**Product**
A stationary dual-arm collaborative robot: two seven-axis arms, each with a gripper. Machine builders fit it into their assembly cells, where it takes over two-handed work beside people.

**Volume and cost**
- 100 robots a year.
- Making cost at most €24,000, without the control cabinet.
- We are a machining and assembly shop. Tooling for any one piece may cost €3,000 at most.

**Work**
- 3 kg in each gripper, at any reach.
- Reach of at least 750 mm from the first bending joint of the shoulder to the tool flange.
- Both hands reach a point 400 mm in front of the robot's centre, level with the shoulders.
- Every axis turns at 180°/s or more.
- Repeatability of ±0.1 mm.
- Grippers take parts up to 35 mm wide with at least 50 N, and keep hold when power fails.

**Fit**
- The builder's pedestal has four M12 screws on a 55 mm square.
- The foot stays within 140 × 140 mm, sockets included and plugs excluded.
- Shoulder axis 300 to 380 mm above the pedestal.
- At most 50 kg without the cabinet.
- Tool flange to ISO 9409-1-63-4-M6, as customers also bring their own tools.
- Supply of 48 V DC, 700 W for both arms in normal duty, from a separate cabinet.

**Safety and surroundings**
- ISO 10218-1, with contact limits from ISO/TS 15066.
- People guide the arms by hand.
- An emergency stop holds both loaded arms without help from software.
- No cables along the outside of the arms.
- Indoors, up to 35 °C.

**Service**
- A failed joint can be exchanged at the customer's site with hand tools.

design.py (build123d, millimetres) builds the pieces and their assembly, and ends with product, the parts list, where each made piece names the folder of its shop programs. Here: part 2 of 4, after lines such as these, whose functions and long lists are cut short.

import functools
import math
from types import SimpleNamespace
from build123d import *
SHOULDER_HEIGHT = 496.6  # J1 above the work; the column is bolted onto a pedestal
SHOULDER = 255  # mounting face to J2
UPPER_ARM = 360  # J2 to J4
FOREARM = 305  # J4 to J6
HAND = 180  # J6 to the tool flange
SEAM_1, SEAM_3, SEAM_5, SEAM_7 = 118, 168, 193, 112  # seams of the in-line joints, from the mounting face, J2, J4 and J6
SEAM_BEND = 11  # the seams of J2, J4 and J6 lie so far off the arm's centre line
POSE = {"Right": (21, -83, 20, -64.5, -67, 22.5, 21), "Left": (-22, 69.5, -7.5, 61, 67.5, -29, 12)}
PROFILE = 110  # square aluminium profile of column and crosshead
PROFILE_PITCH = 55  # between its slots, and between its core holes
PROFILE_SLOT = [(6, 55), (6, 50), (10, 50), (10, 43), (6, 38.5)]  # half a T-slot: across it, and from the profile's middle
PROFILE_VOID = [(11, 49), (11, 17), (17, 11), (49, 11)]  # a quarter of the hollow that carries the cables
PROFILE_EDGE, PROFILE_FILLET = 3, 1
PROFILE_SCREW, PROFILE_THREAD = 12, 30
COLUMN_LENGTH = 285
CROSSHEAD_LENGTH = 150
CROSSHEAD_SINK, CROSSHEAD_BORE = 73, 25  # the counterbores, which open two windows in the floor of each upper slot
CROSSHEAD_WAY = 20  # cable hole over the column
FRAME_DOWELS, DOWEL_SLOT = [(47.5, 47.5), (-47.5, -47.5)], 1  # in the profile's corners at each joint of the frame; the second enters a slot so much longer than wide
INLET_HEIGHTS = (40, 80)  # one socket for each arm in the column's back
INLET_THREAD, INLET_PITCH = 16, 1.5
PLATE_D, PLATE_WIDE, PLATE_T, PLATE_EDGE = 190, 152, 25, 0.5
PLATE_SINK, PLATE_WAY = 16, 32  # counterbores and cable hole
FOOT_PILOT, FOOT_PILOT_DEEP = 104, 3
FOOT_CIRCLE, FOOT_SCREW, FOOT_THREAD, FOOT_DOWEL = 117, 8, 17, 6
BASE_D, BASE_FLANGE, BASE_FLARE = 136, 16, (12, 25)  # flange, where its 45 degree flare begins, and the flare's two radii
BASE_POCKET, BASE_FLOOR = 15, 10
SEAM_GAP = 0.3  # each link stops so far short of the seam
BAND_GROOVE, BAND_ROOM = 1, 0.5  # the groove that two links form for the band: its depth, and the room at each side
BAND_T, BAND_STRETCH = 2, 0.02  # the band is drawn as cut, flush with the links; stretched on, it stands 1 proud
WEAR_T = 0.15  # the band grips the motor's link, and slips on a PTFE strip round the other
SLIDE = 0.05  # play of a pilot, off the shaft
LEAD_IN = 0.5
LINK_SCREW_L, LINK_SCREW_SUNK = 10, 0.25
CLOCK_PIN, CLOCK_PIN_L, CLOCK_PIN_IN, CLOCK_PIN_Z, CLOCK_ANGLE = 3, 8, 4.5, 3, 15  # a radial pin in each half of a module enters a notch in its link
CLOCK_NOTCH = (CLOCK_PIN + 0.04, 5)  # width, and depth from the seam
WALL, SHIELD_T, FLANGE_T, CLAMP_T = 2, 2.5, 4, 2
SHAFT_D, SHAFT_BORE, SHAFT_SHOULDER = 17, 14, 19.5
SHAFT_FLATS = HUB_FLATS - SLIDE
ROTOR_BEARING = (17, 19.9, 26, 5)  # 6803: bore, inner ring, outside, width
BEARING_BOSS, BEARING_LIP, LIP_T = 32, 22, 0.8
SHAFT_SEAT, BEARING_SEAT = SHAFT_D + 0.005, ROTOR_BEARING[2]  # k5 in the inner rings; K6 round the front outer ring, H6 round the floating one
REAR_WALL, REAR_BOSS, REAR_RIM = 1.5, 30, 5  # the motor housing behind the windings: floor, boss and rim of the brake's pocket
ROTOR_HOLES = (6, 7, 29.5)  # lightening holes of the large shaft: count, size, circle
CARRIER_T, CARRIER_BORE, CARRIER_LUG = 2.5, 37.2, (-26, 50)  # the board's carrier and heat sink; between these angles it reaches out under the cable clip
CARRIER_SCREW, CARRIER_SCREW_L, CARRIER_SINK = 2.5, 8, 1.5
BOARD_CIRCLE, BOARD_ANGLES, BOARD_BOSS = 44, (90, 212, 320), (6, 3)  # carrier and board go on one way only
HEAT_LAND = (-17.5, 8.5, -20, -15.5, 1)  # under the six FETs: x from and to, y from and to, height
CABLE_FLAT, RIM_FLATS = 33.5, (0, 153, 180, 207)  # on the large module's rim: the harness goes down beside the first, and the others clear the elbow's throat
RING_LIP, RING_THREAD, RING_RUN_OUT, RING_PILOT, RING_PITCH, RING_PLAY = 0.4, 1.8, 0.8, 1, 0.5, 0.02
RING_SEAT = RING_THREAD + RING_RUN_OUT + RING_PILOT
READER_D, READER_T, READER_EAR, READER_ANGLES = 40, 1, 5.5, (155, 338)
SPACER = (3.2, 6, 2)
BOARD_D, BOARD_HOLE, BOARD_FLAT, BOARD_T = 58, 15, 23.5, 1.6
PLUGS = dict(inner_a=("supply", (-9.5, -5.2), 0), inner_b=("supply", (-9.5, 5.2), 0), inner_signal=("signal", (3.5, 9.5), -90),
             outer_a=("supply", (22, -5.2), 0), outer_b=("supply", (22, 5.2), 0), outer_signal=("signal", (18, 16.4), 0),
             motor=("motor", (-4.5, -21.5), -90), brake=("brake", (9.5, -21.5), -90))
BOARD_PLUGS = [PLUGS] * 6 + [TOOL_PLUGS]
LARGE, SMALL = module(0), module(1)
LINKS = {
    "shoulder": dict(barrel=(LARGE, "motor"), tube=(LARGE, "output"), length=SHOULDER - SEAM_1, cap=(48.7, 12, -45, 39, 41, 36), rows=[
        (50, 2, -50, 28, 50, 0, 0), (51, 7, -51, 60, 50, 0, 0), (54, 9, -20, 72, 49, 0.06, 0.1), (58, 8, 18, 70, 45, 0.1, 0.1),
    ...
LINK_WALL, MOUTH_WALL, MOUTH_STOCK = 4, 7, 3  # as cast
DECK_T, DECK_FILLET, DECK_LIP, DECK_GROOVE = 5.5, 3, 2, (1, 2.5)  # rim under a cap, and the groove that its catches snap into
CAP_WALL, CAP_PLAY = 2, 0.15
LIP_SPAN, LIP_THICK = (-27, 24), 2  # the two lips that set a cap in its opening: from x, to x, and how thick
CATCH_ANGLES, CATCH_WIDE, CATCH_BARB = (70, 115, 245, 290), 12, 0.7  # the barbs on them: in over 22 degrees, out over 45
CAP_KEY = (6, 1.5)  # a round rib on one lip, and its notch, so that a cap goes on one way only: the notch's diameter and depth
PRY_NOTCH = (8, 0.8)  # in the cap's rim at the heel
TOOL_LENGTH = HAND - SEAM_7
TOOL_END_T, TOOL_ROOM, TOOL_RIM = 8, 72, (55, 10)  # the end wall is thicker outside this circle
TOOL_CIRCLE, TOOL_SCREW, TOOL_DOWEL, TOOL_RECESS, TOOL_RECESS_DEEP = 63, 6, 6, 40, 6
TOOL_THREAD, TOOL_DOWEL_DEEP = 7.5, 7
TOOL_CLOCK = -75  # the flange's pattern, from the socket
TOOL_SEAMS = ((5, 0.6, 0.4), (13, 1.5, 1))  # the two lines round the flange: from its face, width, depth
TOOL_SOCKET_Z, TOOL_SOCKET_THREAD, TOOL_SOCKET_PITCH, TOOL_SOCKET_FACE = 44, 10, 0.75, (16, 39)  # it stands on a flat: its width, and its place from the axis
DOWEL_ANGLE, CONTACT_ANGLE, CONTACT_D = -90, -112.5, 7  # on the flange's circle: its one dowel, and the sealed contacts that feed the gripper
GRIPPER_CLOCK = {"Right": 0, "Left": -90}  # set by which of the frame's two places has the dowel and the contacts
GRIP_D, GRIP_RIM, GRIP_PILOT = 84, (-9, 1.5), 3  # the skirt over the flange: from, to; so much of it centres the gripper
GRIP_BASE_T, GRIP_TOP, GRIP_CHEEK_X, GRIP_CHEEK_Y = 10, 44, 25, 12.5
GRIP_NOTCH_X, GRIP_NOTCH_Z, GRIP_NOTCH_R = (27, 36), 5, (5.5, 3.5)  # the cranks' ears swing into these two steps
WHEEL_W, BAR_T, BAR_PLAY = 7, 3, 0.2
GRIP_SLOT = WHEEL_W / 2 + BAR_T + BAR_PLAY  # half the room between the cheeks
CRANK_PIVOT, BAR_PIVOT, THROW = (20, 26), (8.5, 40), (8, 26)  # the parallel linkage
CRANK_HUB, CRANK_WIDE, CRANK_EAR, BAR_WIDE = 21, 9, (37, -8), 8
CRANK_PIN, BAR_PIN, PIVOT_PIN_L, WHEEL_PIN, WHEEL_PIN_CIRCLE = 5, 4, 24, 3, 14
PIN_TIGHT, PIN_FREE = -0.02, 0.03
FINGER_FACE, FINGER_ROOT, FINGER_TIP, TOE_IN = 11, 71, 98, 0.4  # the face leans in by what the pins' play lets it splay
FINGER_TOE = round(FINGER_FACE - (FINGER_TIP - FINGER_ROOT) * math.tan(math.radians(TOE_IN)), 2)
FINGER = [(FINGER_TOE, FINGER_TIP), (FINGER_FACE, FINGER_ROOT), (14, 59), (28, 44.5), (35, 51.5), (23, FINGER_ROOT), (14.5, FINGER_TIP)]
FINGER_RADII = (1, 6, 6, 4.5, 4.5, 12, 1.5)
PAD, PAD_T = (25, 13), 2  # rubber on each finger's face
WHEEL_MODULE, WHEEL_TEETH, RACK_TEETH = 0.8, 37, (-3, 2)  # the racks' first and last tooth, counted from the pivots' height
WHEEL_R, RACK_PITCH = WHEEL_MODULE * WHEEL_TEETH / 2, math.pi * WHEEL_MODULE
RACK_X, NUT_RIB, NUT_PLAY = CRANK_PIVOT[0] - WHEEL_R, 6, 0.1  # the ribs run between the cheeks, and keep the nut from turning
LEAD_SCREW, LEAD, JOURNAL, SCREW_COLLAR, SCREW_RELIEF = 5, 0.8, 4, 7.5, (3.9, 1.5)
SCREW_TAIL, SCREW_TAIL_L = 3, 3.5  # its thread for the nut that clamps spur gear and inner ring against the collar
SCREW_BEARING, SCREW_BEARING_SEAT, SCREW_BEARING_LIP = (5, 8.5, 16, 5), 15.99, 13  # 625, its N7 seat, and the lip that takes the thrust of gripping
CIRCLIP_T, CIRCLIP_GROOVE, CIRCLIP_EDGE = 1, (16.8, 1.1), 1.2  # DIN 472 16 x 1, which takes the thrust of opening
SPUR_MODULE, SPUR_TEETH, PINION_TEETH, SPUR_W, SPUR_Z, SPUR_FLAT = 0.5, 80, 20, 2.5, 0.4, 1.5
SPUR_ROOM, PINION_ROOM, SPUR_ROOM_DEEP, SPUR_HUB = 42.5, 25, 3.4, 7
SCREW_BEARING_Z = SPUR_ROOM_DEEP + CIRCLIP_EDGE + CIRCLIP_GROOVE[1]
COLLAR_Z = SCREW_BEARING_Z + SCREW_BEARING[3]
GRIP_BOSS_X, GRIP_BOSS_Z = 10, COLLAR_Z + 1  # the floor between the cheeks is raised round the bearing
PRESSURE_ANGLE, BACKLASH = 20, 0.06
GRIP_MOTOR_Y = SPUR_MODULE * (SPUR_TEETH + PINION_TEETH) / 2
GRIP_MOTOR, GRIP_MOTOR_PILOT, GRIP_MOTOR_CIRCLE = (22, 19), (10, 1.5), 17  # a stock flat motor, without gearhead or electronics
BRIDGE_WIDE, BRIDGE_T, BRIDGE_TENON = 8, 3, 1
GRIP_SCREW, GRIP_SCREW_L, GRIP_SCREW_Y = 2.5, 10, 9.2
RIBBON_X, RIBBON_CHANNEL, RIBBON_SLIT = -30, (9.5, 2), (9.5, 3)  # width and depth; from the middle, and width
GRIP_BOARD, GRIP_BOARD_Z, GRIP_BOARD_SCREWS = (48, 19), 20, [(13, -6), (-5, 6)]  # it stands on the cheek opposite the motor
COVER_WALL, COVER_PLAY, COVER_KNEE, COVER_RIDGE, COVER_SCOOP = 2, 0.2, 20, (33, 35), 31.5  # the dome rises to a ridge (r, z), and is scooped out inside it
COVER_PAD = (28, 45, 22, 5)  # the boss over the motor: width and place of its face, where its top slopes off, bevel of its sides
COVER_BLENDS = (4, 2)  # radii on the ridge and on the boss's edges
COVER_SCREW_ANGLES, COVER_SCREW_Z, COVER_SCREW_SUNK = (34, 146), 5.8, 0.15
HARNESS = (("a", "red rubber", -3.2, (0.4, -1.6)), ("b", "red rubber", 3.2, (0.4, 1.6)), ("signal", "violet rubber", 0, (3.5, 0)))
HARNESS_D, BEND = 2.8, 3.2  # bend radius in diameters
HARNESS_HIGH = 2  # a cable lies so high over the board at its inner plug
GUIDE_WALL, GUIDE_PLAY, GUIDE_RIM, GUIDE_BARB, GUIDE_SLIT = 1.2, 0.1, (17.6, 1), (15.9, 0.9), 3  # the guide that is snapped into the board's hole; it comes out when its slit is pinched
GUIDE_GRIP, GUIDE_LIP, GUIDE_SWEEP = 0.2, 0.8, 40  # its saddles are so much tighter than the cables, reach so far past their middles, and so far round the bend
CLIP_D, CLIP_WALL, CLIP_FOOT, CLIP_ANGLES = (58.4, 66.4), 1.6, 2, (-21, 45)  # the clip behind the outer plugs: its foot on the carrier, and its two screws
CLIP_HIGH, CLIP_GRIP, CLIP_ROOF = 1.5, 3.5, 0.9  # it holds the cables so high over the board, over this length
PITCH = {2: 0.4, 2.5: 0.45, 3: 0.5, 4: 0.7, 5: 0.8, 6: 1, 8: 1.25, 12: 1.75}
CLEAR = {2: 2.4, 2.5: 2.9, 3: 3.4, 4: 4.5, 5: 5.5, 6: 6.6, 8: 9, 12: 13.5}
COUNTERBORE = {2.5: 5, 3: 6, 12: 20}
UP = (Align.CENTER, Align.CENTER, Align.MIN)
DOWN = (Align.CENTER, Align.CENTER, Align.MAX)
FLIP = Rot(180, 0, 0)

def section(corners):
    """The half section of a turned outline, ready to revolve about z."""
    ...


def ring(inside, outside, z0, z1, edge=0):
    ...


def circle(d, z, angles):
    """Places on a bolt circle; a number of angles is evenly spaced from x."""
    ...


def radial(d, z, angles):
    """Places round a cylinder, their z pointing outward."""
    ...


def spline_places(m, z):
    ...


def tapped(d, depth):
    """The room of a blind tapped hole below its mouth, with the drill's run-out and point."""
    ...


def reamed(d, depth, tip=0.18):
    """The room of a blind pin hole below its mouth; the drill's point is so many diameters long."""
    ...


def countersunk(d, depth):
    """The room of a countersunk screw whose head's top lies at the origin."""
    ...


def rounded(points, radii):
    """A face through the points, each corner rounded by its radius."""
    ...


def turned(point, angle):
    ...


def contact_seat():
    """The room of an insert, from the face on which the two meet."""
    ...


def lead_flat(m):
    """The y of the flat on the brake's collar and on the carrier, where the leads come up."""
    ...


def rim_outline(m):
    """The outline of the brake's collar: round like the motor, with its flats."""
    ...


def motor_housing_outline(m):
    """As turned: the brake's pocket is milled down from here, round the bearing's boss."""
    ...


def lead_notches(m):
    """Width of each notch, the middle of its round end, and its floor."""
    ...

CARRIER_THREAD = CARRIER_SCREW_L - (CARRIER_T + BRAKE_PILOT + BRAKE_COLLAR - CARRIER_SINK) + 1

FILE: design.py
def make_motor_housing(m):
    with BuildPart() as housing:
        revolve(section(motor_housing_outline(m)), Axis.Z)
        revolve(section(ring(BEARING_BOSS, m.stator_d - 2, m.rear_bearing_z, m.wall_z)), Axis.Z, mode=Mode.SUBTRACT)  # room for the windings
        revolve(section(ring(REAR_BOSS, m.brake_d, m.pocket_z, m.rear_z)), Axis.Z, mode=Mode.SUBTRACT)  # room for the brake's magnet
        with Locations(*spline_places(m, m.motor_z + FLANGE_T)):
            Cylinder(CLEAR[3] / 2, FLANGE_T, align=DOWN, mode=Mode.SUBTRACT)
            if m is SMALL:
                Cylinder(COUNTERBORE[3] / 2, m.rim_z, align=UP, mode=Mode.SUBTRACT)  # flutes for the screws' heads
        with Locations((CABLE_FLAT, 0, m.brake_z)):
            Box(REAR_RIM, m.can_d, m.brake_t, align=(Align.MIN, Align.CENTER, Align.MIN), mode=Mode.SUBTRACT)
        with Locations(*circle(m.carrier_circle, m.rim_z, m.carrier_angles)):
            add(tapped(CARRIER_SCREW, CARRIER_THREAD), mode=Mode.SUBTRACT)
        for wide, x, y, floor in lead_notches(m):
            with BuildSketch(Plane.XY.offset(floor)):
                with Locations((x, y - 10)):
                    SlotCenterToCenter(20, wide, rotation=90)
            extrude(amount=m.rim_z - floor, mode=Mode.SUBTRACT)
    return housing.part


def carrier_outline(m):
    """Like the brake's collar; the small one swells out to carry the cable clip."""
    r, lug, y = m.can_d / 2, CLIP_D[1] / 2, lead_flat(m)
    if lug < r:
        return rim_outline(m)
    x, (first, last), lean = math.sqrt(r**2 - y**2), CARRIER_LUG, math.degrees(math.acos(r / lug))
    a, b, c, d = turned((r, 0), first - lean), turned((lug, 0), first), turned((lug, 0), last), turned((r, 0), last + lean)
    with BuildLine(mode=Mode.PRIVATE) as rim:
        Line((-x, y), (x, y))
        RadiusArc((x, y), a, -r)
        Line(a, b)
        RadiusArc(b, c, -lug)
        Line(c, d)
        ThreePointArc(d, (-r, 0), (-x, y))
    return Face(rim.wire())


def heat_land():
    """The land under the FETs, with the rib that ties it to the nearest boss."""
    (_, x1, y0, y1, _), (x, y) = HEAT_LAND, turned((BOARD_CIRCLE / 2, 0), BOARD_ANGLES[1])
    with BuildSketch(mode=Mode.PRIVATE) as land:
        add(rounded([(x1 + 0.5, y0), (x1 + 0.5, y1), (x + 2, y1), (x + 2, y), (x - 2, y), (x - 2, y0)], [0.5, 0.5, 0, 0, 0, 3]))
        with Locations((x, y)):
            Circle(BOARD_BOSS[0] / 2)
        Polygon((x, y), (x, y1), (x + 5.6, y1), (x + 2.8, y - 1), align=None)
    return land.face()


def make_carrier(m):
    """Clamps the brake, carries encoder reader, board and cable clip, and leads the FETs' heat into the motor housing."""
    sink = COUNTERBORE[CARRIER_SCREW]
    with BuildPart() as carrier:
        extrude(Pos(0, 0, m.carrier_z) * carrier_outline(m), amount=m.top_z - m.carrier_z, dir=(0, 0, 1))
        revolve(section([(0, m.carrier_z), (m.brake_d, m.carrier_z), (m.brake_d, m.brake_top + 0.1), (CARRIER_BORE, m.brake_top + 0.1), (CARRIER_BORE, m.top_z), (0, m.top_z)]),
                Axis.Z, mode=Mode.SUBTRACT)
        extrude(Pos(0, 0, m.top_z) * heat_land(), amount=HEAT_LAND[4], dir=(0, 0, 1))
        with Locations(*circle(BOARD_CIRCLE, m.top_z, BOARD_ANGLES)):
            Cylinder(BOARD_BOSS[0] / 2, BOARD_BOSS[1], align=UP)
            Hole(1.5)  # M3 through
        with Locations(*circle(BOARD_CIRCLE, m.top_z, READER_ANGLES), *circle(sum(CLIP_D) / 2, m.top_z, CLIP_ANGLES)):
            Hole(1)  # M2 through
        with BuildSketch(Plane.XY.offset(m.top_z)):
            with Locations(*circle(m.carrier_circle + 2 * sink, 0, m.carrier_angles)):
                SlotCenterToCenter(2 * sink, sink)
        extrude(amount=-CARRIER_SINK, mode=Mode.SUBTRACT)
        with Locations(*circle(m.carrier_circle, m.top_z, m.carrier_angles)):
            Hole(CLEAR[CARRIER_SCREW] / 2)
    return carrier.part


def rotor_shaft_outline(m):
    low, hub, front = m.spline_z + 0.3, m.rotor_bore - SLIDE, m.front_bearing_z + ROTOR_BEARING[3]
    start, end, pilot = m.hub_z, m.rotor_end, m.shaft_end - RING_SEAT + RING_PILOT
    return [(SHAFT_BORE, low, 0.3), (SHAFT_SEAT, low, 0.3), (SHAFT_SEAT, front), (SHAFT_SHOULDER, front), (SHAFT_SHOULDER, start), (hub, start, LEAD_IN), (hub, end),
            (hub + 2, end), (hub + 2, end + 0.7), (SHAFT_SHOULDER, end + 0.7), (SHAFT_SHOULDER, m.rear_bearing_z), (SHAFT_SEAT, m.rear_bearing_z),
            (SHAFT_SEAT, pilot), (SHAFT_D - SLIDE, pilot + 0.2), (SHAFT_D - SLIDE, m.shaft_end, 0.3), (SHAFT_BORE, m.shaft_end)]


def shaft_flats(m):
    """From and to, along the shaft: the flats that drive the wave generator and the brake disc."""
    return (m.spline_z, m.front_bearing_z), (m.disc_z - 0.6, m.top_z)


def make_rotor_shaft(m):
    count, size, across = ROTOR_HOLES
    with BuildPart() as shaft:
        revolve(section(rotor_shaft_outline(m)), Axis.Z)
        for z0, z1 in shaft_flats(m):
            with Locations(*[Rot(0, 0, a) * Pos(0, SHAFT_FLATS / 2, z0) for a in (0, 180)]):
                Box(SHAFT_D, 2, z1 - z0, align=(Align.CENTER, Align.MIN, Align.MIN), mode=Mode.SUBTRACT)
        if m is LARGE:
            with Locations(*circle(across, m.stack_z, count)):
                Hole(size / 2)
    return shaft.part


def make_band(m):
    with BuildPart() as band:
        revolve(section(ring(m.band_bore, m.band_bore + 2 * BAND_T, -m.band / 2, m.band / 2)), Axis.Z)
    return band.part


def make_wear_strip(m):
    with BuildPart() as strip:
        revolve(section(ring(m.seat - 2 * WEAR_T, m.seat, -m.band / 2, -BAND_ROOM)), Axis.Z)
    return strip.part


def make_drive_board():
    with BuildPart() as board:
        with BuildSketch():
            Circle(BOARD_D / 2)
            with Locations((0, -BOARD_FLAT)):
                Rectangle(BOARD_D, BOARD_D, align=(Align.CENTER, Align.MAX), mode=Mode.SUBTRACT)  # the motor's and brake's leads come up here
            Circle(BOARD_HOLE / 2, mode=Mode.SUBTRACT)
            with Locations(*circle(BOARD_CIRCLE, 0, BOARD_ANGLES)):
                Circle(SPACER[0] / 2, mode=Mode.SUBTRACT)
        extrude(amount=BOARD_T)
    return board.part


def inner_bend(cable):
    """The frame of a cable's bend into the board's hole: about its y, from the plug, where it runs along x, downward. z = 0 is the board's top."""
    name, _, _, down = cable
    heading, r = Vector(*down) - Vector(*PLUGS[f"inner_{name}"][1]), BEND * HARNESS_D
    return Pos(*down, HARNESS_HIGH - r) * Rot(0, 0, math.degrees(math.atan2(heading.Y, heading.X))) * Pos(-r, 0, 0)


def make_cable_guide():
    """Grips each cable in a saddle where it leaves its plug, so that the joint's twist doesn't reach the crimps; z = 0 is the board's top."""
    (rim, high), (barb, long), r = GUIDE_RIM, GUIDE_BARB, BEND * HARNESS_D
    d, under, back = BOARD_HOLE - 2 * GUIDE_PLAY, -BOARD_T - 2 * GUIDE_PLAY, PLUGS["inner_a"][1][0] + 2 * GUIDE_PLAY
    bends = [(Plane(bend * Rot(0, -105, 0)), Axis(bend.position, Plane(bend).y_dir)) for bend in map(inner_bend, HARNESS)]
    with BuildPart() as saddles:
        for start, about in bends:
            with BuildSketch(start):
                with Locations((r + GUIDE_LIP, 0)):
                    Rectangle(GUIDE_LIP + HARNESS_D / 2 + GUIDE_WALL, HARNESS_D + 2 * GUIDE_WALL, align=(Align.MAX, Align.CENTER))
            revolve(axis=about, revolution_arc=GUIDE_SWEEP + 15)
        revolve(section([(0, under - long), (d - 0.1, under - long), (d - 0.1, 0.1), (rim - 0.1, 0.1), (rim - 0.1, 5), (0, 5)]), Axis.Z, mode=Mode.INTERSECT)
    with BuildPart() as guide:
        revolve(section([(d - 2 * GUIDE_WALL, under - long), (d, under - long), (barb, under), (d, under), (d, 0), (rim, 0), (rim, high),
                         (d - 2 * GUIDE_WALL, high)]), Axis.Z)
        with Locations((back, 0, 0)):  # lies against the supply's plugs, and can't turn
            Box(-back - d / 2 + 1, 4, high, align=(Align.MIN, Align.CENTER, Align.MIN))
        with Locations(Rot(0, 0, -45)):  # the cables go in sideways through the slit
            Box(rim, GUIDE_SLIT, 10, align=(Align.MIN, Align.CENTER, Align.CENTER), mode=Mode.SUBTRACT)
        add(saddles.part)
        for start, about in bends:
            with BuildSketch(start):
                with Locations((r, 0)):
                    Circle((HARNESS_D - GUIDE_GRIP) / 2)
            revolve(axis=about, revolution_arc=GUIDE_SWEEP + 40, mode=Mode.SUBTRACT)
    return guide.part


def make_cable_clip():
    """Strain relief of the outer plugs: it is snapped down over the three cables and screwed to the carrier; z = 0 is the board's top."""
    (inside, outside), (first, last), floor, top = CLIP_D, CLIP_ANGLES, -BOARD_T - BOARD_BOSS[1], CLIP_HIGH + 0.7
    bore, wall, wide = HARNESS_D - GUIDE_GRIP, (inside + 0.4, inside + 0.4 + 2 * CLIP_WALL), HARNESS_D + 0.6
    mouths = [PLUGS[f"outer_{name}"][1] for name, *_ in HARNESS]
    with BuildPart() as clip:
        for x, y in mouths:
            with Locations((x + 0.5, y, 0.2)):
                Box(15, wide + 2 * GUIDE_WALL, top - 0.2, align=(Align.MIN, Align.CENTER, Align.MIN))
        revolve(Rot(0, 0, first + 5) * section(ring(*wall, floor, top)), Axis.Z, last - first - 10)
        revolve(section([(0, floor), (wall[1], floor), (wall[1], top, 1.2), (0, top)]), Axis.Z, mode=Mode.INTERSECT)  # bevelled under the wrist's cap
        revolve(Rot(0, 0, first - 4) * section(ring(inside, outside, floor, floor + CLIP_FOOT)), Axis.Z, last - first + 8)
        with Locations(*circle((inside + outside) / 2, 0, CLIP_ANGLES)):
            Hole(CLEAR[2] / 2)
        for x, y in mouths:
            with Locations(Pos(x + 0.5, y, CLIP_HIGH) * Rot(0, 90, 0)):
                Cylinder(bore / 2 + CLIP_ROOF, CLIP_GRIP, 180, rotation=(0, 0, 90), align=None)
                Cylinder(bore / 2, CLIP_GRIP, align=UP, mode=Mode.SUBTRACT)
                Box(CLIP_HIGH, 0.8 * bore, CLIP_GRIP, align=(Align.MIN, Align.CENTER, Align.MIN), mode=Mode.SUBTRACT)
            with Locations((x + 0.5 + CLIP_GRIP, y, -BOARD_T)):  # behind its grip the cable is free to bend
                Box(15, wide, 10, align=(Align.MIN, Align.CENTER, Align.MIN), mode=Mode.SUBTRACT)
    return clip.part


# ================================================================ links and caps
def mouths(name):
    """The link's two mouths: module, which half of it goes in, and a frame on the seam whose z points into the link."""
    link = LINKS[name]
    z = -SEAM_BEND if link["barrel"][1] == "motor" else SEAM_BEND
    return (*link["barrel"], Pos(0, 0, z)), (*link["tube"], Pos(link["length"], 0, 0) * Rot(0, -90, 0))


def mouth_sizes(m, half):
    """Band seat, depth of the module's seat, and size and depth of the bore behind it that clears the spline's screws."""
    if half == "motor":
        return m.seat, m.collar_z, m.bore - 3, m.motor_z + FLANGE_T + 4.5
    return m.seat - 2 * WEAR_T, m.cup_seat, 0, 0


def mouth_section(m, half):
    """All that is machined off a mouth: face, band seat, lead-in and bores."""
    seat, deep, clear, end = mouth_sizes(m, half)
    out, step, behind = m.tube + 6, m.band / 2 + BAND_ROOM, [(clear, deep), (clear, end), (0, end)] if clear else [(0, deep)]
    return section([(0, -6), (out, -6), (out, step), (seat, step), (seat, SEAM_GAP), (m.bore, SEAM_GAP, LEAD_IN), (m.bore, deep), *behind])


def link_screw_places(m, half):
    return radial(mouth_sizes(m, half)[0] - 2 * LINK_SCREW_SUNK, m.link_screw_z, m.link_screw_angles)


def clock_notch(m):
    """The room of the notch in a mouth."""
    wide, deep = CLOCK_NOTCH
    return Rot(0, 0, CLOCK_ANGLE) * Solid.make_box(m.tube / 2 - m.bore / 2 + 2, wide, deep, Plane((m.bore / 2 - 1, -wide / 2, 0)))


@functools.cache
def link_rows(name):
    (barrel, _, low), (tube, _, _) = mouths(name)
    r, t, z, x = barrel.tube / 2, tube.tube / 2, low.position.Z, LINKS[name]["length"]
    return [(r, z - MOUTH_STOCK, -r, z - MOUTH_STOCK, r, 0, 0), (r, z + 9, -r, z + 12, r, 0, 0), *LINKS[name]["rows"],
            (x - 14, -t, x - 14, t, t, 0, 0), (x + MOUTH_STOCK, -t, x + MOUTH_STOCK, t, t, 0, 0)]


def skin_point(name, along, round_):
    """A point of the skin: along counts rows, round_ runs from the heel (0) to the throat (pi)."""
    rows = link_rows(name)
    i = min(max(int(along), 0), len(rows) - 2)
    u = along - i
    before = rows[i - 1] if i else [2 * a - b for a, b in zip(rows[0], rows[1])]
    after = rows[i + 2] if i + 2 < len(rows) else [2 * a - b for a, b in zip(rows[-1], rows[-2])]
    weights = ((1 - u) ** 3, 3 * u**3 - 6 * u**2 + 4, -3 * u**3 + 3 * u**2 + 3 * u + 1, u**3)
    tx, tz, hx, hz, wide, egg, full = (sum(w * v for w, v in zip(weights, column)) / 6 for column in zip(before, rows[i], rows[i + 1], after))
    c = math.cos(round_)
    return Vector(tx + (hx - tx) * (1 + c) / 2, wide * math.sin(round_) * (1 + egg * c + full * c * c), tz + (hz - tz) * (1 + c) / 2)


def cast_wall(name, p):
    """The casting's wall at a point of its skin: it thickens gently toward the mouths."""
    near = 0
    for m, half, place in mouths(name):
        q = (place.inverse() * Pos(p)).position
        away = math.hypot(3 * max(math.hypot(q.X, q.Y) - m.tube / 2, 0), q.Z)
        near = max(near, min((mouth_sizes(m, half)[1] + 18 - away) / 18, 1))
    return LINK_WALL + (MOUTH_WALL - LINK_WALL) * near * near * (3 - 2 * near)


@functools.cache
def skin(name, wall=0):
    """The link's outer body, or what lies a wall inside it ("cast": the casting's wall): one half is lofted, and mirrored."""
    def at(along, round_, step=1e-4):
        p = skin_point(name, along, round_)
        out = (skin_point(name, along + step, round_) - skin_point(name, along - step, round_)).cross(
            skin_point(name, along, round_ + step) - skin_point(name, along, round_ - step)).normalized()
        return p - out * (cast_wall(name, p) if wall == "cast" else wall)

    turns, arcs = [math.pi * k / 12 for k in range(13)], []
    for k in range(3 * len(link_rows(name)) - 2):
        ways = [Vector(0, (at(k / 3, t + 0.001).Y - at(k / 3, t - 0.001).Y) * turns[1] / 0.002, 0) for t in (0, math.pi)]
        arcs.append(Edge.make_spline([at(k / 3, t) for t in turns], ways, parameters=list(range(13)), scale=False))
    half = Shell.make_loft([Wire([arc]) for arc in arcs]).face()
    ends = [Face(Wire([arc, arc.mirror(Plane.XZ)])) for arc in (arcs[0], arcs[-1])]
    return Solid(Shell([half, half.mirror(Plane.XZ), *ends])).fix()


def cap_plane(name):
    high, slope = LINKS[name]["cap"][:2]
    return Plane(Pos(0, 0, high) * Rot(0, -slope, 0))


def cap_opening(name, grow=0.0, z=0.0):
    """The opening under a cap, in the cap's joint face."""
    x0, x1, wide, corner = LINKS[name]["cap"][2:]
    x0, x1, wide = x0 - grow, x1 + grow, wide + grow
    return cap_plane(name).offset(z) * rounded([(x0, -wide), (x1, -wide), (x1, wide), (x0, wide)], corner + grow)


def cap_key(name):
    """The axis of the key on one side of a cap's opening, in the joint face."""
    x0, x1, wide, _ = LINKS[name]["cap"][2:]
    return cap_plane(name).location * Pos((x0 + x1) / 2, wide + CAP_KEY[1] - CAP_KEY[0] / 2)


def link_blank(name):
    """The link's skin and its cored room, up to the cap's joint face."""
    if not LINKS[name]["cap"]:
        return skin(name), skin(name, "cast")
    plane, under = cap_plane(name), cap_plane(name).offset(-DECK_T)
    room = skin(name, "cast").split(under, Keep.BOTTOM).solid()
    return skin(name).split(plane, Keep.BOTTOM), room.fillet(DECK_FILLET, room.faces().filter_by(GeomType.PLANE).sort_by_distance(under.origin)[0].edges())


def make_link(name):
    outside, room = link_blank(name)
    with BuildPart() as link:
        add(outside)
        add(room, mode=Mode.SUBTRACT)
        for m, half, place in mouths(name):
            revolve(place * mouth_section(m, half), Axis(place.position, Plane(place).z_dir), mode=Mode.SUBTRACT)
            with Locations(*[place * hole for hole in link_screw_places(m, half)]):
                add(countersunk(m.link_screw, 6), mode=Mode.SUBTRACT)
            add(place * clock_notch(m), mode=Mode.SUBTRACT)
        if LINKS[name]["cap"]:
            down = -cap_plane(name).z_dir
            extrude(cap_opening(name, 0, 1), amount=DECK_T + 1.5, dir=down, mode=Mode.SUBTRACT)
            extrude(cap_opening(name, DECK_GROOVE[0], -DECK_LIP), amount=DECK_GROOVE[1], dir=down, mode=Mode.SUBTRACT)
            with Locations(cap_key(name)):
                Cylinder(CAP_KEY[0] / 2, 2 * DECK_T + 1, mode=Mode.SUBTRACT)
    return link.part


def make_cap(name):
    plane, low = cap_plane(name), -DECK_LIP - 4 * CATCH_BARB
    with BuildPart() as catches:
        loft([cap_opening(name, -CAP_PLAY, low), cap_opening(name, CATCH_BARB, -DECK_LIP - CATCH_BARB), cap_opening(name, -CAP_PLAY, CAP_PLAY - DECK_LIP)], ruled=True)
        with BuildSketch(plane):
            with Locations(*circle(80, 0, CATCH_ANGLES)):
                Rectangle(40, CATCH_WIDE)
        extrude(amount=20, both=True, mode=Mode.INTERSECT)
        extrude(cap_opening(name, -CAP_PLAY, low), amount=20, dir=plane.z_dir)
        with Locations(cap_key(name) * Pos(0, 0, low)):
            Cylinder(CAP_KEY[0] / 2 - 2 * CAP_PLAY, 20, align=UP)
        extrude(cap_opening(name, -CAP_PLAY - LIP_THICK, low), amount=20, dir=plane.z_dir, mode=Mode.SUBTRACT)
        with BuildSketch(plane):
            with Locations((sum(LIP_SPAN) / 2, 0)):
                Rectangle(LIP_SPAN[1] - LIP_SPAN[0], LARGE.tube)
        extrude(amount=20, both=True, mode=Mode.INTERSECT)
        add(skin(name, CAP_WALL / 2), mode=Mode.INTERSECT)
    with BuildPart() as cap:
        add(skin(name).split(plane, Keep.TOP))
        add(skin(name, CAP_WALL), mode=Mode.SUBTRACT)
        add(catches.part)
        with Locations(plane.location * Pos(LINKS[name]["cap"][2], 0, 0)):
            Box(20, PRY_NOTCH[0], 2 * PRY_NOTCH[1], mode=Mode.SUBTRACT)
    return cap.part


# ================================================================ frame
def profile_outline():
    """Corners and radii round the profile."""
    side = [(PROFILE / 2, PROFILE / 2)]
    for x in (PROFILE_PITCH / 2, -PROFILE_PITCH / 2):
        side += [(x + u, v) for u, v in PROFILE_SLOT] + [(x - u, v) for u, v in PROFILE_SLOT[::-1]]
    return [turned(p, a) for a in (0, 90, 180, 270) for p in side], ([PROFILE_EDGE] + [PROFILE_FILLET] * (len(side) - 1)) * 4


def profile_void():
    return [turned(p, a) for a in (0, -90, -180, -270) for p in PROFILE_VOID], 2 * PROFILE_FILLET


CORES = [(x * PROFILE_PITCH / 2, y * PROFILE_PITCH / 2) for x, y in ((1, 1), (-1, 1), (-1, -1), (1, -1))]
CORE_D = round(PROFILE_SCREW - PITCH[PROFILE_SCREW], 1)


def profile_section():
    cores = [Pos(*core) * Wire.make_circle(CORE_D / 2) for core in CORES]
    return Face(rounded(*profile_outline()).outer_wire(), [rounded(*profile_void()).outer_wire(), *cores])


DOWEL_DEEP = 7


def dowel_seats():
    """The hole and the slot that take a pair of the frame's dowels, below z = 0."""
    d, (hole, slot) = FOOT_DOWEL + PIN_FREE, FRAME_DOWELS
    with BuildPart() as seats:
        with BuildSketch():
            with Locations(slot):
                SlotOverall(d + DOWEL_SLOT, d, rotation=45)
        extrude(amount=-DOWEL_DEEP)
        with Locations(hole):
            add(reamed(d, DOWEL_DEEP))
    return seats.part

def make_column():
    with BuildPart() as column:
        extrude(profile_section(), amount=COLUMN_LENGTH, dir=(0, 0, 1))
        with Locations(*[(*core, z) for core in CORES for z in (0, COLUMN_LENGTH)]):
            Cylinder(PROFILE_SCREW / 2, 2 * PROFILE_THREAD, mode=Mode.SUBTRACT)  # M12 in both ends
        with Locations(*[Pos(0, PROFILE / 2, z) * Rot(-90, 0, 0) for z in INLET_HEIGHTS]):
            Cylinder(INLET_THREAD / 2, 8, align=DOWN, mode=Mode.SUBTRACT)
        with Locations(*[(*at, COLUMN_LENGTH) for at in FRAME_DOWELS]):
            add(reamed(FOOT_DOWEL + PIN_TIGHT, DOWEL_DEEP), mode=Mode.SUBTRACT)
    return column.part


CROSSHEAD_FOOT = Pos(0, -PROFILE / 2, 0) * Rot(90, 0, 0)
CROSSHEAD_ENDS = [turn * Pos(0, 0, CROSSHEAD_LENGTH / 2) for turn in (Location(), Rot(0, 180, 0))]


def make_crosshead():
    """Along z, about its middle; y is up."""
    with BuildPart() as head:
        extrude(profile_section(), amount=CROSSHEAD_LENGTH / 2, dir=(0, 0, 1), both=True)
        with Locations(*[(*core, z * CROSSHEAD_LENGTH / 2) for core in CORES for z in (-1, 1)]):
            Cylinder(PROFILE_SCREW / 2, 2 * PROFILE_THREAD, mode=Mode.SUBTRACT)
        with Locations(*[Pos(x, PROFILE / 2, z) * Rot(-90, 0, 0) for x, z in CORES]):
            CounterBoreHole(CLEAR[PROFILE_SCREW] / 2, CROSSHEAD_BORE / 2, CROSSHEAD_SINK)
        with Locations(CROSSHEAD_FOOT):
            Cylinder(CROSSHEAD_WAY / 2, 8, align=DOWN, mode=Mode.SUBTRACT)
        add(CROSSHEAD_FOOT * dowel_seats(), mode=Mode.SUBTRACT)
        with Locations(*[end * Pos(*at) for end in CROSSHEAD_ENDS for at in FRAME_DOWELS]):
            add(reamed(FOOT_DOWEL + PIN_TIGHT, DOWEL_DEEP), mode=Mode.SUBTRACT)
    return head.part


FOOT_ANGLES = (45, 135, 225, 315)


def make_shoulder_plate():
    """Its back lies on z = 0; x is up."""
    with BuildPart() as plate:
        with BuildSketch():
            Circle(PLATE_D / 2)
            Rectangle(PLATE_D + 2, PLATE_WIDE, mode=Mode.INTERSECT)
        extrude(amount=PLATE_T)
        chamfer(plate.faces().filter_by(Plane.XY).edges(), PLATE_EDGE)
        Hole(PLATE_WAY / 2)
        revolve(section([(0, PLATE_T - FOOT_PILOT_DEEP), (FOOT_PILOT, PLATE_T - FOOT_PILOT_DEEP), (FOOT_PILOT, PLATE_T - LEAD_IN), (FOOT_PILOT + 2 * LEAD_IN, PLATE_T), (0, PLATE_T)]),
                Axis.Z, mode=Mode.SUBTRACT)
        with Locations(*[(*core, PLATE_T) for core in CORES]):
            CounterBoreHole(CLEAR[PROFILE_SCREW] / 2, COUNTERBORE[PROFILE_SCREW] / 2, PLATE_SINK)
        with Locations(*circle(FOOT_CIRCLE, PLATE_T, FOOT_ANGLES)):
            add(tapped(FOOT_SCREW, FOOT_THREAD), mode=Mode.SUBTRACT)
        with Locations((FOOT_CIRCLE / 2, 0, PLATE_T)):
            add(reamed(FOOT_DOWEL + PIN_TIGHT, DOWEL_DEEP), mode=Mode.SUBTRACT)
        add(FLIP * dowel_seats(), mode=Mode.SUBTRACT)
    return plate.part


def base_outline():
    """Corners (r, z) and radii of the base, before its mouth is cut; z = 0 is the mounting face."""
    m, pilot, low = LARGE, (FOOT_PILOT - SLIDE) / 2, LEAD_IN - FOOT_PILOT_DEEP
    inside, waist = mouth_sizes(m, "motor")[2] / 2, BASE_FLANGE + (BASE_D - m.tube) / 2
    return ([(inside, low), (pilot - LEAD_IN, low), (pilot, low + LEAD_IN), (pilot, 0), (BASE_D / 2, 0), (BASE_D / 2, BASE_FLANGE), (m.tube / 2, waist), (m.tube / 2, SEAM_1), (inside, SEAM_1)],
            [0, 0, 0, 0, 0, *BASE_FLARE, 0, 0])


BASE_MOUTH = Pos(0, 0, SEAM_1) * FLIP


def make_arm_base():
    with BuildPart() as base:
        revolve(Plane.XZ * rounded(*base_outline()), Axis.Z)
        revolve(BASE_MOUTH * mouth_section(LARGE, "motor"), Axis.Z, mode=Mode.SUBTRACT)
        with Locations(*[BASE_MOUTH * hole for hole in link_screw_places(LARGE, "motor")]):
            add(countersunk(LARGE.link_screw, 6), mode=Mode.SUBTRACT)
        add(BASE_MOUTH * clock_notch(LARGE), mode=Mode.SUBTRACT)
        with Locations(*circle(FOOT_CIRCLE, BASE_FLOOR, FOOT_ANGLES)):
            Hole(CLEAR[FOOT_SCREW] / 2)
            Cylinder(BASE_POCKET / 2, 40, align=UP, mode=Mode.SUBTRACT)
        with Locations(Pos(FOOT_CIRCLE / 2, 0, 0) * FLIP):
            add(reamed(FOOT_DOWEL + PIN_FREE, DOWEL_DEEP), mode=Mode.SUBTRACT)
    return base.part


# ================================================================ tool end
def tool_housing_outline():
    m = SMALL
    seat, deep, clear, _ = mouth_sizes(m, "motor")
    step, end, (inside, thick) = m.band / 2 + BAND_ROOM, TOOL_LENGTH - TOOL_END_T, TOOL_RIM
    return [(0, end), (inside, end), (inside, TOOL_LENGTH - thick), (TOOL_ROOM, TOOL_LENGTH - thick), (TOOL_ROOM, deep + 5), (clear, deep + 5), (clear, deep), (m.bore, deep), (m.bore, SEAM_GAP, LEAD_IN), (seat, SEAM_GAP), (seat, step),
            (m.tube, step), (m.tube, TOOL_LENGTH, 1), (TOOL_RECESS, TOOL_LENGTH, LEAD_IN), (TOOL_RECESS, TOOL_LENGTH - TOOL_RECESS_DEEP), (0, TOOL_LENGTH - TOOL_RECESS_DEEP)]


TOOL_FACE = Pos(0, 0, TOOL_LENGTH) * Rot(0, 0, TOOL_CLOCK)
TOOL_SOCKET = Pos(TOOL_SOCKET_FACE[1], 0, TOOL_SOCKET_Z) * Rot(0, 90, 0)


def on_flange(angle, clock=0):
    """A place on the flange's circle, as a tool that is turned by the clock sees it; its x points outward."""
    return circle(TOOL_CIRCLE, 0, [angle - clock])[0]


def make_tool_housing():
    """Closed toward the tool: its screw and dowel holes are blind, and the contacts plug theirs."""
    with BuildPart() as housing:
        revolve(section(tool_housing_outline()), Axis.Z)
        for below, wide, deep in TOOL_SEAMS:
            revolve(section(ring(SMALL.tube - 2 * deep, SMALL.tube + 1, TOOL_LENGTH - below - wide, TOOL_LENGTH - below)), Axis.Z, mode=Mode.SUBTRACT)
        with Locations(*link_screw_places(SMALL, "motor")):
            add(countersunk(SMALL.link_screw, 6), mode=Mode.SUBTRACT)
        add(clock_notch(SMALL), mode=Mode.SUBTRACT)
        with Locations(*[TOOL_FACE * on_flange(angle) for angle in FOOT_ANGLES]):
            Cylinder(TOOL_SCREW / 2, TOOL_THREAD, align=DOWN, mode=Mode.SUBTRACT)
            Cylinder((TOOL_SCREW - PITCH[TOOL_SCREW]) / 2, TOOL_THREAD + 1.5 * PITCH[TOOL_SCREW], align=DOWN, mode=Mode.SUBTRACT)
        with Locations(TOOL_FACE * on_flange(DOWEL_ANGLE)):
            add(reamed(TOOL_DOWEL, TOOL_DOWEL_DEEP), mode=Mode.SUBTRACT)
        add(TOOL_FACE * on_flange(CONTACT_ANGLE) * FLIP * contact_seat(), mode=Mode.SUBTRACT)
        with Locations(TOOL_SOCKET):
            Box(TOOL_SOCKET_FACE[0], SMALL.tube, 2, align=UP, mode=Mode.SUBTRACT)
            Cylinder(TOOL_SOCKET_THREAD / 2, 6, align=DOWN, mode=Mode.SUBTRACT)
    return housing.part


# ================================================================ gripper
def gear_section(teeth, size):
    """Involute teeth of a hobbed wheel, seen along its axis; a tooth lies on x."""
    pitch, angle = teeth * size / 2, math.radians(PRESSURE_ANGLE)
    base, tip, root = pitch * math.cos(angle), pitch + size, pitch - 1.25 * size

    def half(r):
        a = math.acos(min(base / r, 1))
        return math.degrees(math.pi / 2 / teeth - BACKLASH / 2 / pitch + math.tan(angle) - angle - math.tan(a) + a)

    edges = []
    for k in range(teeth):
        a, radii = 360 * k / teeth, [root + (tip - root) * j / 4 for j in range(5)]
        rise, fall = ([Vector(r, 0).rotate(Axis.Z, a + way * half(r)) for r in radii] for way in (-1, 1))
        edges += [Edge.make_spline(rise), Edge.make_line(rise[-1], fall[-1]), Edge.make_spline(fall[::-1]), Edge.make_line(fall[0], rise[0].rotate(Axis.Z, 360 / teeth))]
    return Face(Wire(edges))


GEAR_BORE = JOURNAL + 0.04


def make_spur_gear(teeth):
    """The large one has a hub, which bears on the ball bearing's inner ring."""
    with BuildPart() as gear:
        extrude(gear_section(teeth, SPUR_MODULE), amount=SPUR_W, dir=(0, 0, 1))
        if teeth == SPUR_TEETH:
            Cylinder(SPUR_HUB / 2, SCREW_BEARING_Z - SPUR_Z, align=UP)
        with BuildSketch():
            Circle(GEAR_BORE / 2)
            with Locations((SPUR_FLAT + (GEAR_BORE - JOURNAL) / 2, 0)):
                Rectangle(JOURNAL, JOURNAL, align=(Align.MIN, Align.CENTER), mode=Mode.SUBTRACT)
        extrude(amount=SCREW_BEARING_Z, mode=Mode.SUBTRACT)
    return gear.part


def make_crank_wheel():
    with BuildPart() as wheel:
        extrude(gear_section(WHEEL_TEETH, WHEEL_MODULE), amount=WHEEL_W / 2, dir=(0, 0, 1), both=True)
        Hole((CRANK_PIN + PIN_FREE) / 2)
        with Locations(*circle(WHEEL_PIN_CIRCLE, 0, 2)):
            Hole((WHEEL_PIN + PIN_FREE) / 2)
    return wheel.part


NUT_ENDS = [CRANK_PIVOT[1] + (k + half) * RACK_PITCH for k, half in zip(RACK_TEETH, (-0.5, 0.5))]
BRIDGE_LOW = GRIP_TOP - BRIDGE_T - BRIDGE_TENON


def make_rack_nut():
    (low, high), tip, root = NUT_ENDS, RACK_X + WHEEL_MODULE, RACK_X - 1.25 * WHEEL_MODULE
    gap = lambda x: RACK_PITCH / 4 + BACKLASH / 2 + (x - RACK_X) * math.tan(math.radians(PRESSURE_ANGLE))
    with BuildPart() as nut:
        with BuildSketch(Plane.XY.offset(low)):
            Rectangle(2 * tip, WHEEL_W)
            Rectangle(NUT_RIB, 2 * GRIP_SLOT - NUT_PLAY)
        extrude(amount=high - low)
        with BuildSketch(Plane.XZ):
            with Locations(*[(0, low + k * RACK_PITCH) for k in range(RACK_TEETH[1] - RACK_TEETH[0] + 2)]):
                Polygon((root, -gap(root)), (tip, -gap(tip)), (tip, gap(tip)), (root, gap(root)), align=None)
            mirror(about=Plane.YZ)
        extrude(amount=GRIP_SLOT, both=True, mode=Mode.SUBTRACT)
        with Locations((0, 0, high)):
            Hole(LEAD_SCREW / 2)  # tapped through
    return nut.part


SCREW_STEP = SCREW_BEARING_Z + 0.4  # the gear's seat ends inside the bearing, so that the hub clamps the ring


def lead_screw_outline():
    (neck, long), tip, top = SCREW_RELIEF, SPUR_Z - SCREW_TAIL_L, BRIDGE_LOW - 0.2
    gear, seat, journal = JOURNAL - 0.02, SCREW_BEARING[0], JOURNAL - 0.04
    return [(0, tip), (SCREW_TAIL, tip, 0.3), (SCREW_TAIL, SPUR_Z + 1), (gear, SPUR_Z + 1, 0.2), (gear, SCREW_STEP), (seat, SCREW_STEP, 0.2), (seat, COLLAR_Z),
            (SCREW_COLLAR, COLLAR_Z), (SCREW_COLLAR, GRIP_BOSS_Z), (neck, GRIP_BOSS_Z), (neck, GRIP_BOSS_Z + long), (LEAD_SCREW, GRIP_BOSS_Z + long),
            (LEAD_SCREW, top, 0.4), (journal, top), (journal, GRIP_TOP - 0.5, 0.3), (0, GRIP_TOP - 0.5)]


def make_lead_screw():
    """The ball bearing holds it both ways: gripping pulls it up by its nut and the gear's hub, and opening pushes its collar down."""
    with BuildPart() as screw:
        revolve(section(lead_screw_outline()), Axis.Z)
        with Locations((SPUR_FLAT, 0, SPUR_Z + 1)):
            Box(2, JOURNAL, SCREW_STEP - SPUR_Z - 1, align=(Align.MIN, Align.CENTER, Align.MIN), mode=Mode.SUBTRACT)
    return screw.part


def crank_holes():
    return [((0, 0), CRANK_PIN + PIN_FREE), (THROW, BAR_PIN + PIN_TIGHT), *(((x * WHEEL_PIN_CIRCLE / 2, 0), WHEEL_PIN + PIN_TIGHT) for x in (-1, 1))]


def make_crank():
    with BuildPart() as crank:
        with BuildSketch() as flat:
            Circle(CRANK_HUB / 2)
            for end in (THROW, CRANK_EAR):
                SlotCenterPoint((end[0] / 2, end[1] / 2), end, CRANK_WIDE)
            fillet([v for v in flat.vertices() if abs(Vector(v).length - CRANK_HUB / 2) < 0.01 and v.X > -1], 4)
            for at, d in crank_holes():
                with Locations(at):
                    Circle(d / 2, mode=Mode.SUBTRACT)
        extrude(amount=BAR_T)
    return crank.part


def bar_holes():
    return [((0, 0), BAR_PIN + PIN_FREE), ((math.hypot(*THROW), 0), BAR_PIN + PIN_TIGHT)]


def make_bar():
    with BuildPart() as bar:
        with BuildSketch():
            SlotCenterPoint((math.hypot(*THROW) / 2, 0), (0, 0), BAR_WIDE)
            for at, d in bar_holes():
                with Locations(at):
                    Circle(d / 2, mode=Mode.SUBTRACT)
        extrude(amount=BAR_T)
    return bar.part


FINGER_PINS = [(x + THROW[0], z + THROW[1]) for x, z in (CRANK_PIVOT, BAR_PIVOT)]
FINGER_T, TONGUE_T = WHEEL_W + 2 * BAR_T, WHEEL_W - BAR_PLAY


def make_finger():
    with BuildPart() as finger:
        extrude(rounded(FINGER, FINGER_RADII), amount=FINGER_T / 2, both=True)
        with Locations(*[(0, FINGER_ROOT, z * (TONGUE_T + FINGER_T) / 2) for z in (-1, 1)]):
            Box(100, 50, FINGER_T, align=(Align.CENTER, Align.MAX, Align.CENTER), mode=Mode.SUBTRACT)
        with Locations(*FINGER_PINS):
            Hole((BAR_PIN + PIN_FREE) / 2)
    return finger.part


PAD_PLACE = Pos((FINGER_FACE + FINGER_TOE) / 2, (FINGER_ROOT + FINGER_TIP) / 2) * Rot(0, 0, TOE_IN) * Rot(0, -90, 0) * Rot(0, 0, 90)


def make_finger_pad():
    with BuildPart() as pad:
        with BuildSketch():
            RectangleRounded(*PAD, 1)
        extrude(amount=PAD_T)
    return pad.part


def grip_motor_screw_places(z):
    return [Pos(0, GRIP_MOTOR_Y, 0) * place for place in circle(GRIP_MOTOR_CIRCLE, z, 2)]


BRIDGE_SCREWS = [(0, y * GRIP_SCREW_Y) for y in (1, -1)]
COVER_SCREWS = radial(GRIP_D - 2 * COVER_SCREW_SUNK, COVER_SCREW_Z, [turn + angle for turn in (0, 180) for angle in COVER_SCREW_ANGLES])
GRIP_BASE_D = GRIP_D - 2 * COVER_WALL - 2 * COVER_PLAY
GRIP_THREAD, COVER_THREAD = GRIP_SCREW_L - BRIDGE_T + 1, GRIP_SCREW_L - COVER_WALL + 1
GRIP_BOARD_AT = Pos(0, -GRIP_CHEEK_Y - SPACER[2], GRIP_BOARD_Z) * Rot(90, 0, 0)


def gripper_base_outline():
    (low, high), seat, skirt = GRIP_RIM, SMALL.tube + SLIDE, SMALL.tube + 0.6
    return [(0, 0), (seat, 0), (seat, -GRIP_PILOT), (skirt, -GRIP_PILOT - LEAD_IN), (skirt, low, 0.3), (GRIP_D, low, 0.3), (GRIP_D, high), (GRIP_BASE_D, high),
            (GRIP_BASE_D, GRIP_BASE_T), (0, GRIP_BASE_T)]


def base_pockets():
    """Middle, size, corner radius and floor of the pockets on each side of the bearing's boss: room for the wheels, then both steps of the ears' notches."""
    (near, far), (large, small) = GRIP_NOTCH_X, GRIP_NOTCH_R
    steps = ((GRIP_BOSS_X, 2 * GRIP_SLOT, large, GRIP_BASE_T), (near, 2 * GRIP_SLOT, large, GRIP_NOTCH_Z), (far, 2 * (GRIP_SLOT + small), small, GRIP_RIM[0]))
    return [((side * (start + 11), 0), (22, across), r, floor) for start, across, r, floor in steps for side in (1, -1)]


def ribbon_channel():
    return Pos(RIBBON_X, 0) * rounded([(x * RIBBON_CHANNEL[0] / 2, y * (RIBBON_SLIT[0] + 1)) for x, y in ((1, 1), (-1, 1), (-1, -1), (1, -1))], 2)


def ribbon_slits():
    """Both ends of each slit, which opens into the way of the ears."""
    (y, wide), out = RIBBON_SLIT, -GRIP_NOTCH_X[1] - 0.5
    return [((RIBBON_X + (RIBBON_CHANNEL[0] - wide) / 2, side * y), (out, side * y)) for side in (1, -1)]


def make_gripper_frame():
    with BuildPart() as frame:
        revolve(section(gripper_base_outline()), Axis.Z)
        with BuildSketch(Plane.XY.offset(GRIP_BASE_T)):
            Rectangle(2 * GRIP_CHEEK_X, 2 * GRIP_CHEEK_Y)
            Rectangle(GRIP_D, 2 * GRIP_SLOT, mode=Mode.SUBTRACT)
        extrude(amount=GRIP_TOP - GRIP_BASE_T)
        Box(2 * GRIP_CHEEK_X, 2 * GRIP_SLOT, GRIP_BOSS_Z, align=UP)
        for middle, size, corner, floor in base_pockets():
            with BuildSketch(Plane.XY.offset(floor)):
                with Locations(middle):
                    RectangleRounded(*size, corner)
            extrude(amount=GRIP_BOSS_Z - floor, mode=Mode.SUBTRACT)
        extrude(ribbon_channel(), amount=RIBBON_CHANNEL[1], dir=(0, 0, 1), mode=Mode.SUBTRACT)
        with BuildSketch():
            for a, b in ribbon_slits():
                SlotCenterPoint((Vector(a) + Vector(b)) / 2, b, RIBBON_SLIT[1])
        extrude(amount=GRIP_BASE_T, mode=Mode.SUBTRACT)
        with BuildSketch():
            Circle(SPUR_ROOM / 2)
            with Locations((0, GRIP_MOTOR_Y)):
                Circle(PINION_ROOM / 2)
        extrude(amount=SPUR_ROOM_DEEP, mode=Mode.SUBTRACT)
        Cylinder(SCREW_BEARING_SEAT / 2, COLLAR_Z, align=UP, mode=Mode.SUBTRACT)
        Cylinder(SCREW_BEARING_LIP / 2, GRIP_BOSS_Z, align=UP, mode=Mode.SUBTRACT)
        with Locations((0, 0, SCREW_BEARING_Z)):
            Cylinder(CIRCLIP_GROOVE[0] / 2, CIRCLIP_GROOVE[1], align=DOWN, mode=Mode.SUBTRACT)
        with Locations((0, GRIP_MOTOR_Y)):
            Cylinder(GRIP_MOTOR_PILOT[0] / 2, GRIP_BASE_T, align=UP, mode=Mode.SUBTRACT)
        with Locations(*[place * FLIP for place in grip_motor_screw_places(SPUR_ROOM_DEEP)]):
            add(countersunk(GRIP_SCREW, GRIP_BASE_T - SPUR_ROOM_DEEP), mode=Mode.SUBTRACT)
        with Locations(*circle(TOOL_CIRCLE, 0, FOOT_ANGLES)):
            Hole(CLEAR[TOOL_SCREW] / 2)
        for clock in GRIPPER_CLOCK.values():
            with Locations(on_flange(DOWEL_ANGLE, clock)):
                Hole((TOOL_DOWEL + PIN_TIGHT) / 2)
            add(on_flange(CONTACT_ANGLE, clock) * contact_seat(), mode=Mode.SUBTRACT)
        with Locations((0, 0, GRIP_TOP)):
            Box(BRIDGE_WIDE, GRIP_D, BRIDGE_T, align=DOWN, mode=Mode.SUBTRACT)
        with Locations(*[(*at, GRIP_TOP - BRIDGE_T) for at in BRIDGE_SCREWS]):
            add(tapped(GRIP_SCREW, GRIP_THREAD), mode=Mode.SUBTRACT)
        with Locations(*[place * Pos(0, 0, COVER_SCREW_SUNK - COVER_WALL - COVER_PLAY) for place in COVER_SCREWS]):
            add(tapped(GRIP_SCREW, COVER_THREAD), mode=Mode.SUBTRACT)
        with Locations(*[GRIP_BOARD_AT * Pos(*at, -SPACER[2]) for at in GRIP_BOARD_SCREWS]):
            Cylinder(1.5, GRIP_CHEEK_Y - GRIP_SLOT, align=DOWN, mode=Mode.SUBTRACT)  # M3 through
        for (x, z), d in ((CRANK_PIVOT, CRANK_PIN), (BAR_PIVOT, BAR_PIN)):
            with Locations(*[Pos(side * x, 0, z) * Rot(90, 0, 0) for side in (1, -1)]):
                Hole((d + PIN_TIGHT) / 2)
    return frame.part


def make_bridge():
    """The lead screw's upper bearing; it is let into both cheeks, and its top is z = 0."""
    with BuildPart() as bridge:
        Box(BRIDGE_WIDE - SLIDE, 2 * GRIP_CHEEK_Y, BRIDGE_T, align=DOWN)
        Box(BRIDGE_WIDE - SLIDE, 2 * GRIP_SLOT - SLIDE, BRIDGE_T + BRIDGE_TENON, align=DOWN)
        Hole(JOURNAL / 2)
        with Locations(*BRIDGE_SCREWS):
            add(countersunk(GRIP_SCREW, BRIDGE_T), mode=Mode.SUBTRACT)
    return bridge.part


def cover_body(wall):
    """The dome of a cover, or the room that lies a wall inside it."""
    r, ridge, scoop = GRIP_D / 2 - wall, (COVER_RIDGE[0] - wall / 4, COVER_RIDGE[1] - 1.1 * wall), (0, COVER_SCOOP - wall)
    with BuildPart() as body:
        with BuildSketch(Plane.XZ) as half:
            with BuildLine():
                Polyline(scoop, (0, GRIP_RIM[1]), (r, GRIP_RIM[1]), (r, COVER_KNEE))
                TangentArc((r, COVER_KNEE), ridge, tangent=(0, 1))
                TangentArc(scoop, ridge, tangent=(1, 0))
            make_face()
            fillet(half.vertices().sort_by(Axis.Y)[-1], COVER_BLENDS[0] - wall)
        revolve(axis=Axis.Z)
        split(bisect_by=Plane.XZ.offset(-GRIP_SLOT - wall), keep=Keep.BOTTOM)
    return body.part


def make_gripper_cover(pad):
    wide, face, high, bevel = COVER_PAD
    with BuildPart() as boss:
        with BuildSketch(Plane.XY.offset(GRIP_RIM[1])):
            Polygon((-wide / 2, face), (-wide / 2 - 2 * bevel, face - 3 * bevel), (wide / 2 + 2 * bevel, face - 3 * bevel), (wide / 2, face), align=None)
        extrude(amount=COVER_RIDGE[1])
        split(bisect_by=Plane((0, face, high), z_dir=(0, 1, 1)), keep=Keep.BOTTOM)
        split(bisect_by=Plane.XY.offset(COVER_RIDGE[1] - 3), keep=Keep.BOTTOM)
        fillet([edge for edge in boss.edges() if edge.center().Z > GRIP_RIM[1] + 1 and edge.center().Y > face - 2 * bevel + 1], COVER_BLENDS[1])
    with BuildPart() as cover:
        add(cover_body(0))
        if pad:
            add(boss.part)
        add(cover_body(COVER_WALL), mode=Mode.SUBTRACT)
        Cylinder(GRIP_D / 2 - COVER_WALL, GRIP_BASE_T + COVER_PLAY, align=UP, mode=Mode.SUBTRACT)
        Box(2 * (GRIP_CHEEK_X + COVER_PLAY), 2 * (GRIP_CHEEK_Y + COVER_PLAY), GRIP_TOP, align=UP, mode=Mode.SUBTRACT)
        with Locations(*COVER_SCREWS[:2]):
            add(countersunk(GRIP_SCREW, COVER_WALL + 1), mode=Mode.SUBTRACT)
    return cover.part


def make_gripper_board():
    with BuildPart() as board:
        with BuildSketch():
            RectangleRounded(*GRIP_BOARD, 1)
            with Locations(*GRIP_BOARD_SCREWS):
                Circle(SPACER[0] / 2, mode=Mode.SUBTRACT)
        extrude(amount=BOARD_T)
    return board.part


def make_gripper_motor():  # its face is z = 0
    (d, length), (pilot, high) = GRIP_MOTOR, GRIP_MOTOR_PILOT
    with BuildPart() as case:
        revolve(section([(JOURNAL + 0.05, -high), (pilot - SLIDE, -high), (pilot - SLIDE, 0), (d, 0, 0.3), (d, length, 1), (0, length), (0, 6), (JOURNAL + 0.05, 6)]), Axis.Z)
        with Locations(*circle(GRIP_MOTOR_CIRCLE, 0, 2)):
            Cylinder(GRIP_SCREW / 2, 5, align=UP, mode=Mode.SUBTRACT)
    return case.part


def make_gripper_motor_shaft():
    with BuildPart() as shaft:
        revolve(section(ring(0, JOURNAL, SPUR_Z - GRIP_BASE_T, 5.9, 0.3)), Axis.Z)
        with Locations((SPUR_FLAT, 0, SPUR_Z + SPUR_W - GRIP_BASE_T)):
            Box(2, JOURNAL, GRIP_BASE_T, align=(Align.MIN, Align.CENTER, Align.MAX), mode=Mode.SUBTRACT)
    return shaft.part


# ================================================================ where everything stands
SIDES = ("Right", "Left")  # as one faces the robot; both arms are the same arm
LINK_TURNS = (Rot(0, 0, 180), Rot(180, 0, 0), Rot(0, 180, 0), Rot(0, 0, 0), Rot(0, 0, 180), Rot(180, 0, 0))
COLUMN_AT = Pos(0, 0, SHOULDER_HEIGHT - PROFILE / 2 - COLUMN_LENGTH)
CROSSHEAD_AT = Pos(0, 0, SHOULDER_HEIGHT) * Rot(0, 90, 90)
INLETS = [COLUMN_AT * Pos(0, PROFILE / 2, z) * Rot(-90, 0, 0) for z in INLET_HEIGHTS]
INLET_TAIL, TOOL_SOCKET_TAIL = 8, 3.5


def place_arm(side):
    """Frames of one arm's axes, links and joint modules, from the shoulder outward."""
    arm = SimpleNamespace(side=side, number=SIDES.index(side), axes=[], joints=[])
    frame = Pos(0, 0, SHOULDER_HEIGHT) * Rot(0, 0, 180 * arm.number) * Pos(CROSSHEAD_LENGTH / 2 + PLATE_T, 0, 0)
    arm.base = frame * Rot(0, 90, 180)
    arm.plate = arm.base * Pos(0, 0, -PLATE_T)
    for k, angle in enumerate(POSE[side]):
        frame = frame * (Rot(0, 0, angle) if k % 2 else Pos((SHOULDER, UPPER_ARM, FOREARM, HAND)[k // 2], 0, 0) * Rot(angle, 0, 0))
        arm.axes.append(frame)
    arm.links = {name: axis * turn for name, axis, turn in zip(LINKS, arm.axes, LINK_TURNS)}
    arm.tool = frame * Rot(0, 90, 180) * Pos(0, 0, -TOOL_LENGTH)
    arm.gripper = arm.tool * TOOL_FACE * Rot(0, 0, GRIPPER_CLOCK[side])
    arm.jaws = [arm.gripper * Rot(0, 0, turn) * Rot(90, 0, 0) for turn in (0, 180)]
    ends = [("frame", LARGE, "motor", arm.base * BASE_MOUTH)]
    for k, name in enumerate(LINKS):
        ends += [(f"{side} {name}", m, half, arm.links[name] * place) for m, half, place in mouths(name)[::1 if k % 2 else -1]]
    ends.append((f"{side} tool", SMALL, "motor", arm.tool))
    for k, (inner, outer) in enumerate(zip(ends[::2], ends[1::2])):
        motor, output = (inner, outer) if inner[2] == "motor" else (outer, inner)
        axis = Plane(arm.axes[k])
        arm.joints.append(SimpleNamespace(
            name=f"{side} J{k + 1}", k=k, m=motor[1], on=inner[0], moves=outer[0], motor_body=motor[0], output_body=output[0], motor=motor[3], output=output[3] * FLIP,
            axis=axis.z_dir if k % 2 else axis.x_dir, angle=POSE[side][k], arm=arm.number, plugs=BOARD_PLUGS[k], number=7 * arm.number + k,
            size_number=4 * arm.number + k if k < 4 else 3 * arm.number + k - 4))
    return arm


def plug_place(board, plug):
    _, at, facing = plug
    return board * Pos(*at, BOARD_T) * Rot(0, 0, facing)


def plug_places(joints, kind):
    return [plug_place(j.motor * Pos(0, 0, j.m.board_z), plug) for j in joints for plug in j.plugs.values() if plug[0] == kind]


def point(place, *local):
    return (place * Pos(*local)).position


def way(place, *local):
    return [round(v, 6) for v in point(place, *local) - place.position]


def spot(place, *local):
    return [round(v, 4) for v in point(place, *local)]


# ---------------------------------------------------------------- cables
def cable(d, finish, corners):
    """A cable from corner to corner (body, point), bent round each."""
    through, points = [], [corner[1] for corner in corners]
    for i, (body, p) in enumerate(corners):
        before = (p - points[i - 1]).normalized() if i else None
        after = (points[i + 1] - p).normalized() if i + 1 < len(points) else before
        before = after if before is None else before
        half, mean, r = math.radians(before.get_angle(after)) / 2, (before + after).normalized(), BEND * d
        if half < 0.05:
            stops = [(p, mean)]
        else:
            stops = [(p - before * r * math.tan(half), before), (p + (after - before).normalized() * (r / math.cos(half) - r), mean), (p + after * r * math.tan(half), after)]
        through += [[body, [round(v, 3) for v in q], [round(v, 4) for v in t]] for q, t in stops]
    return {"d": d, "finish": finish, "through": through}
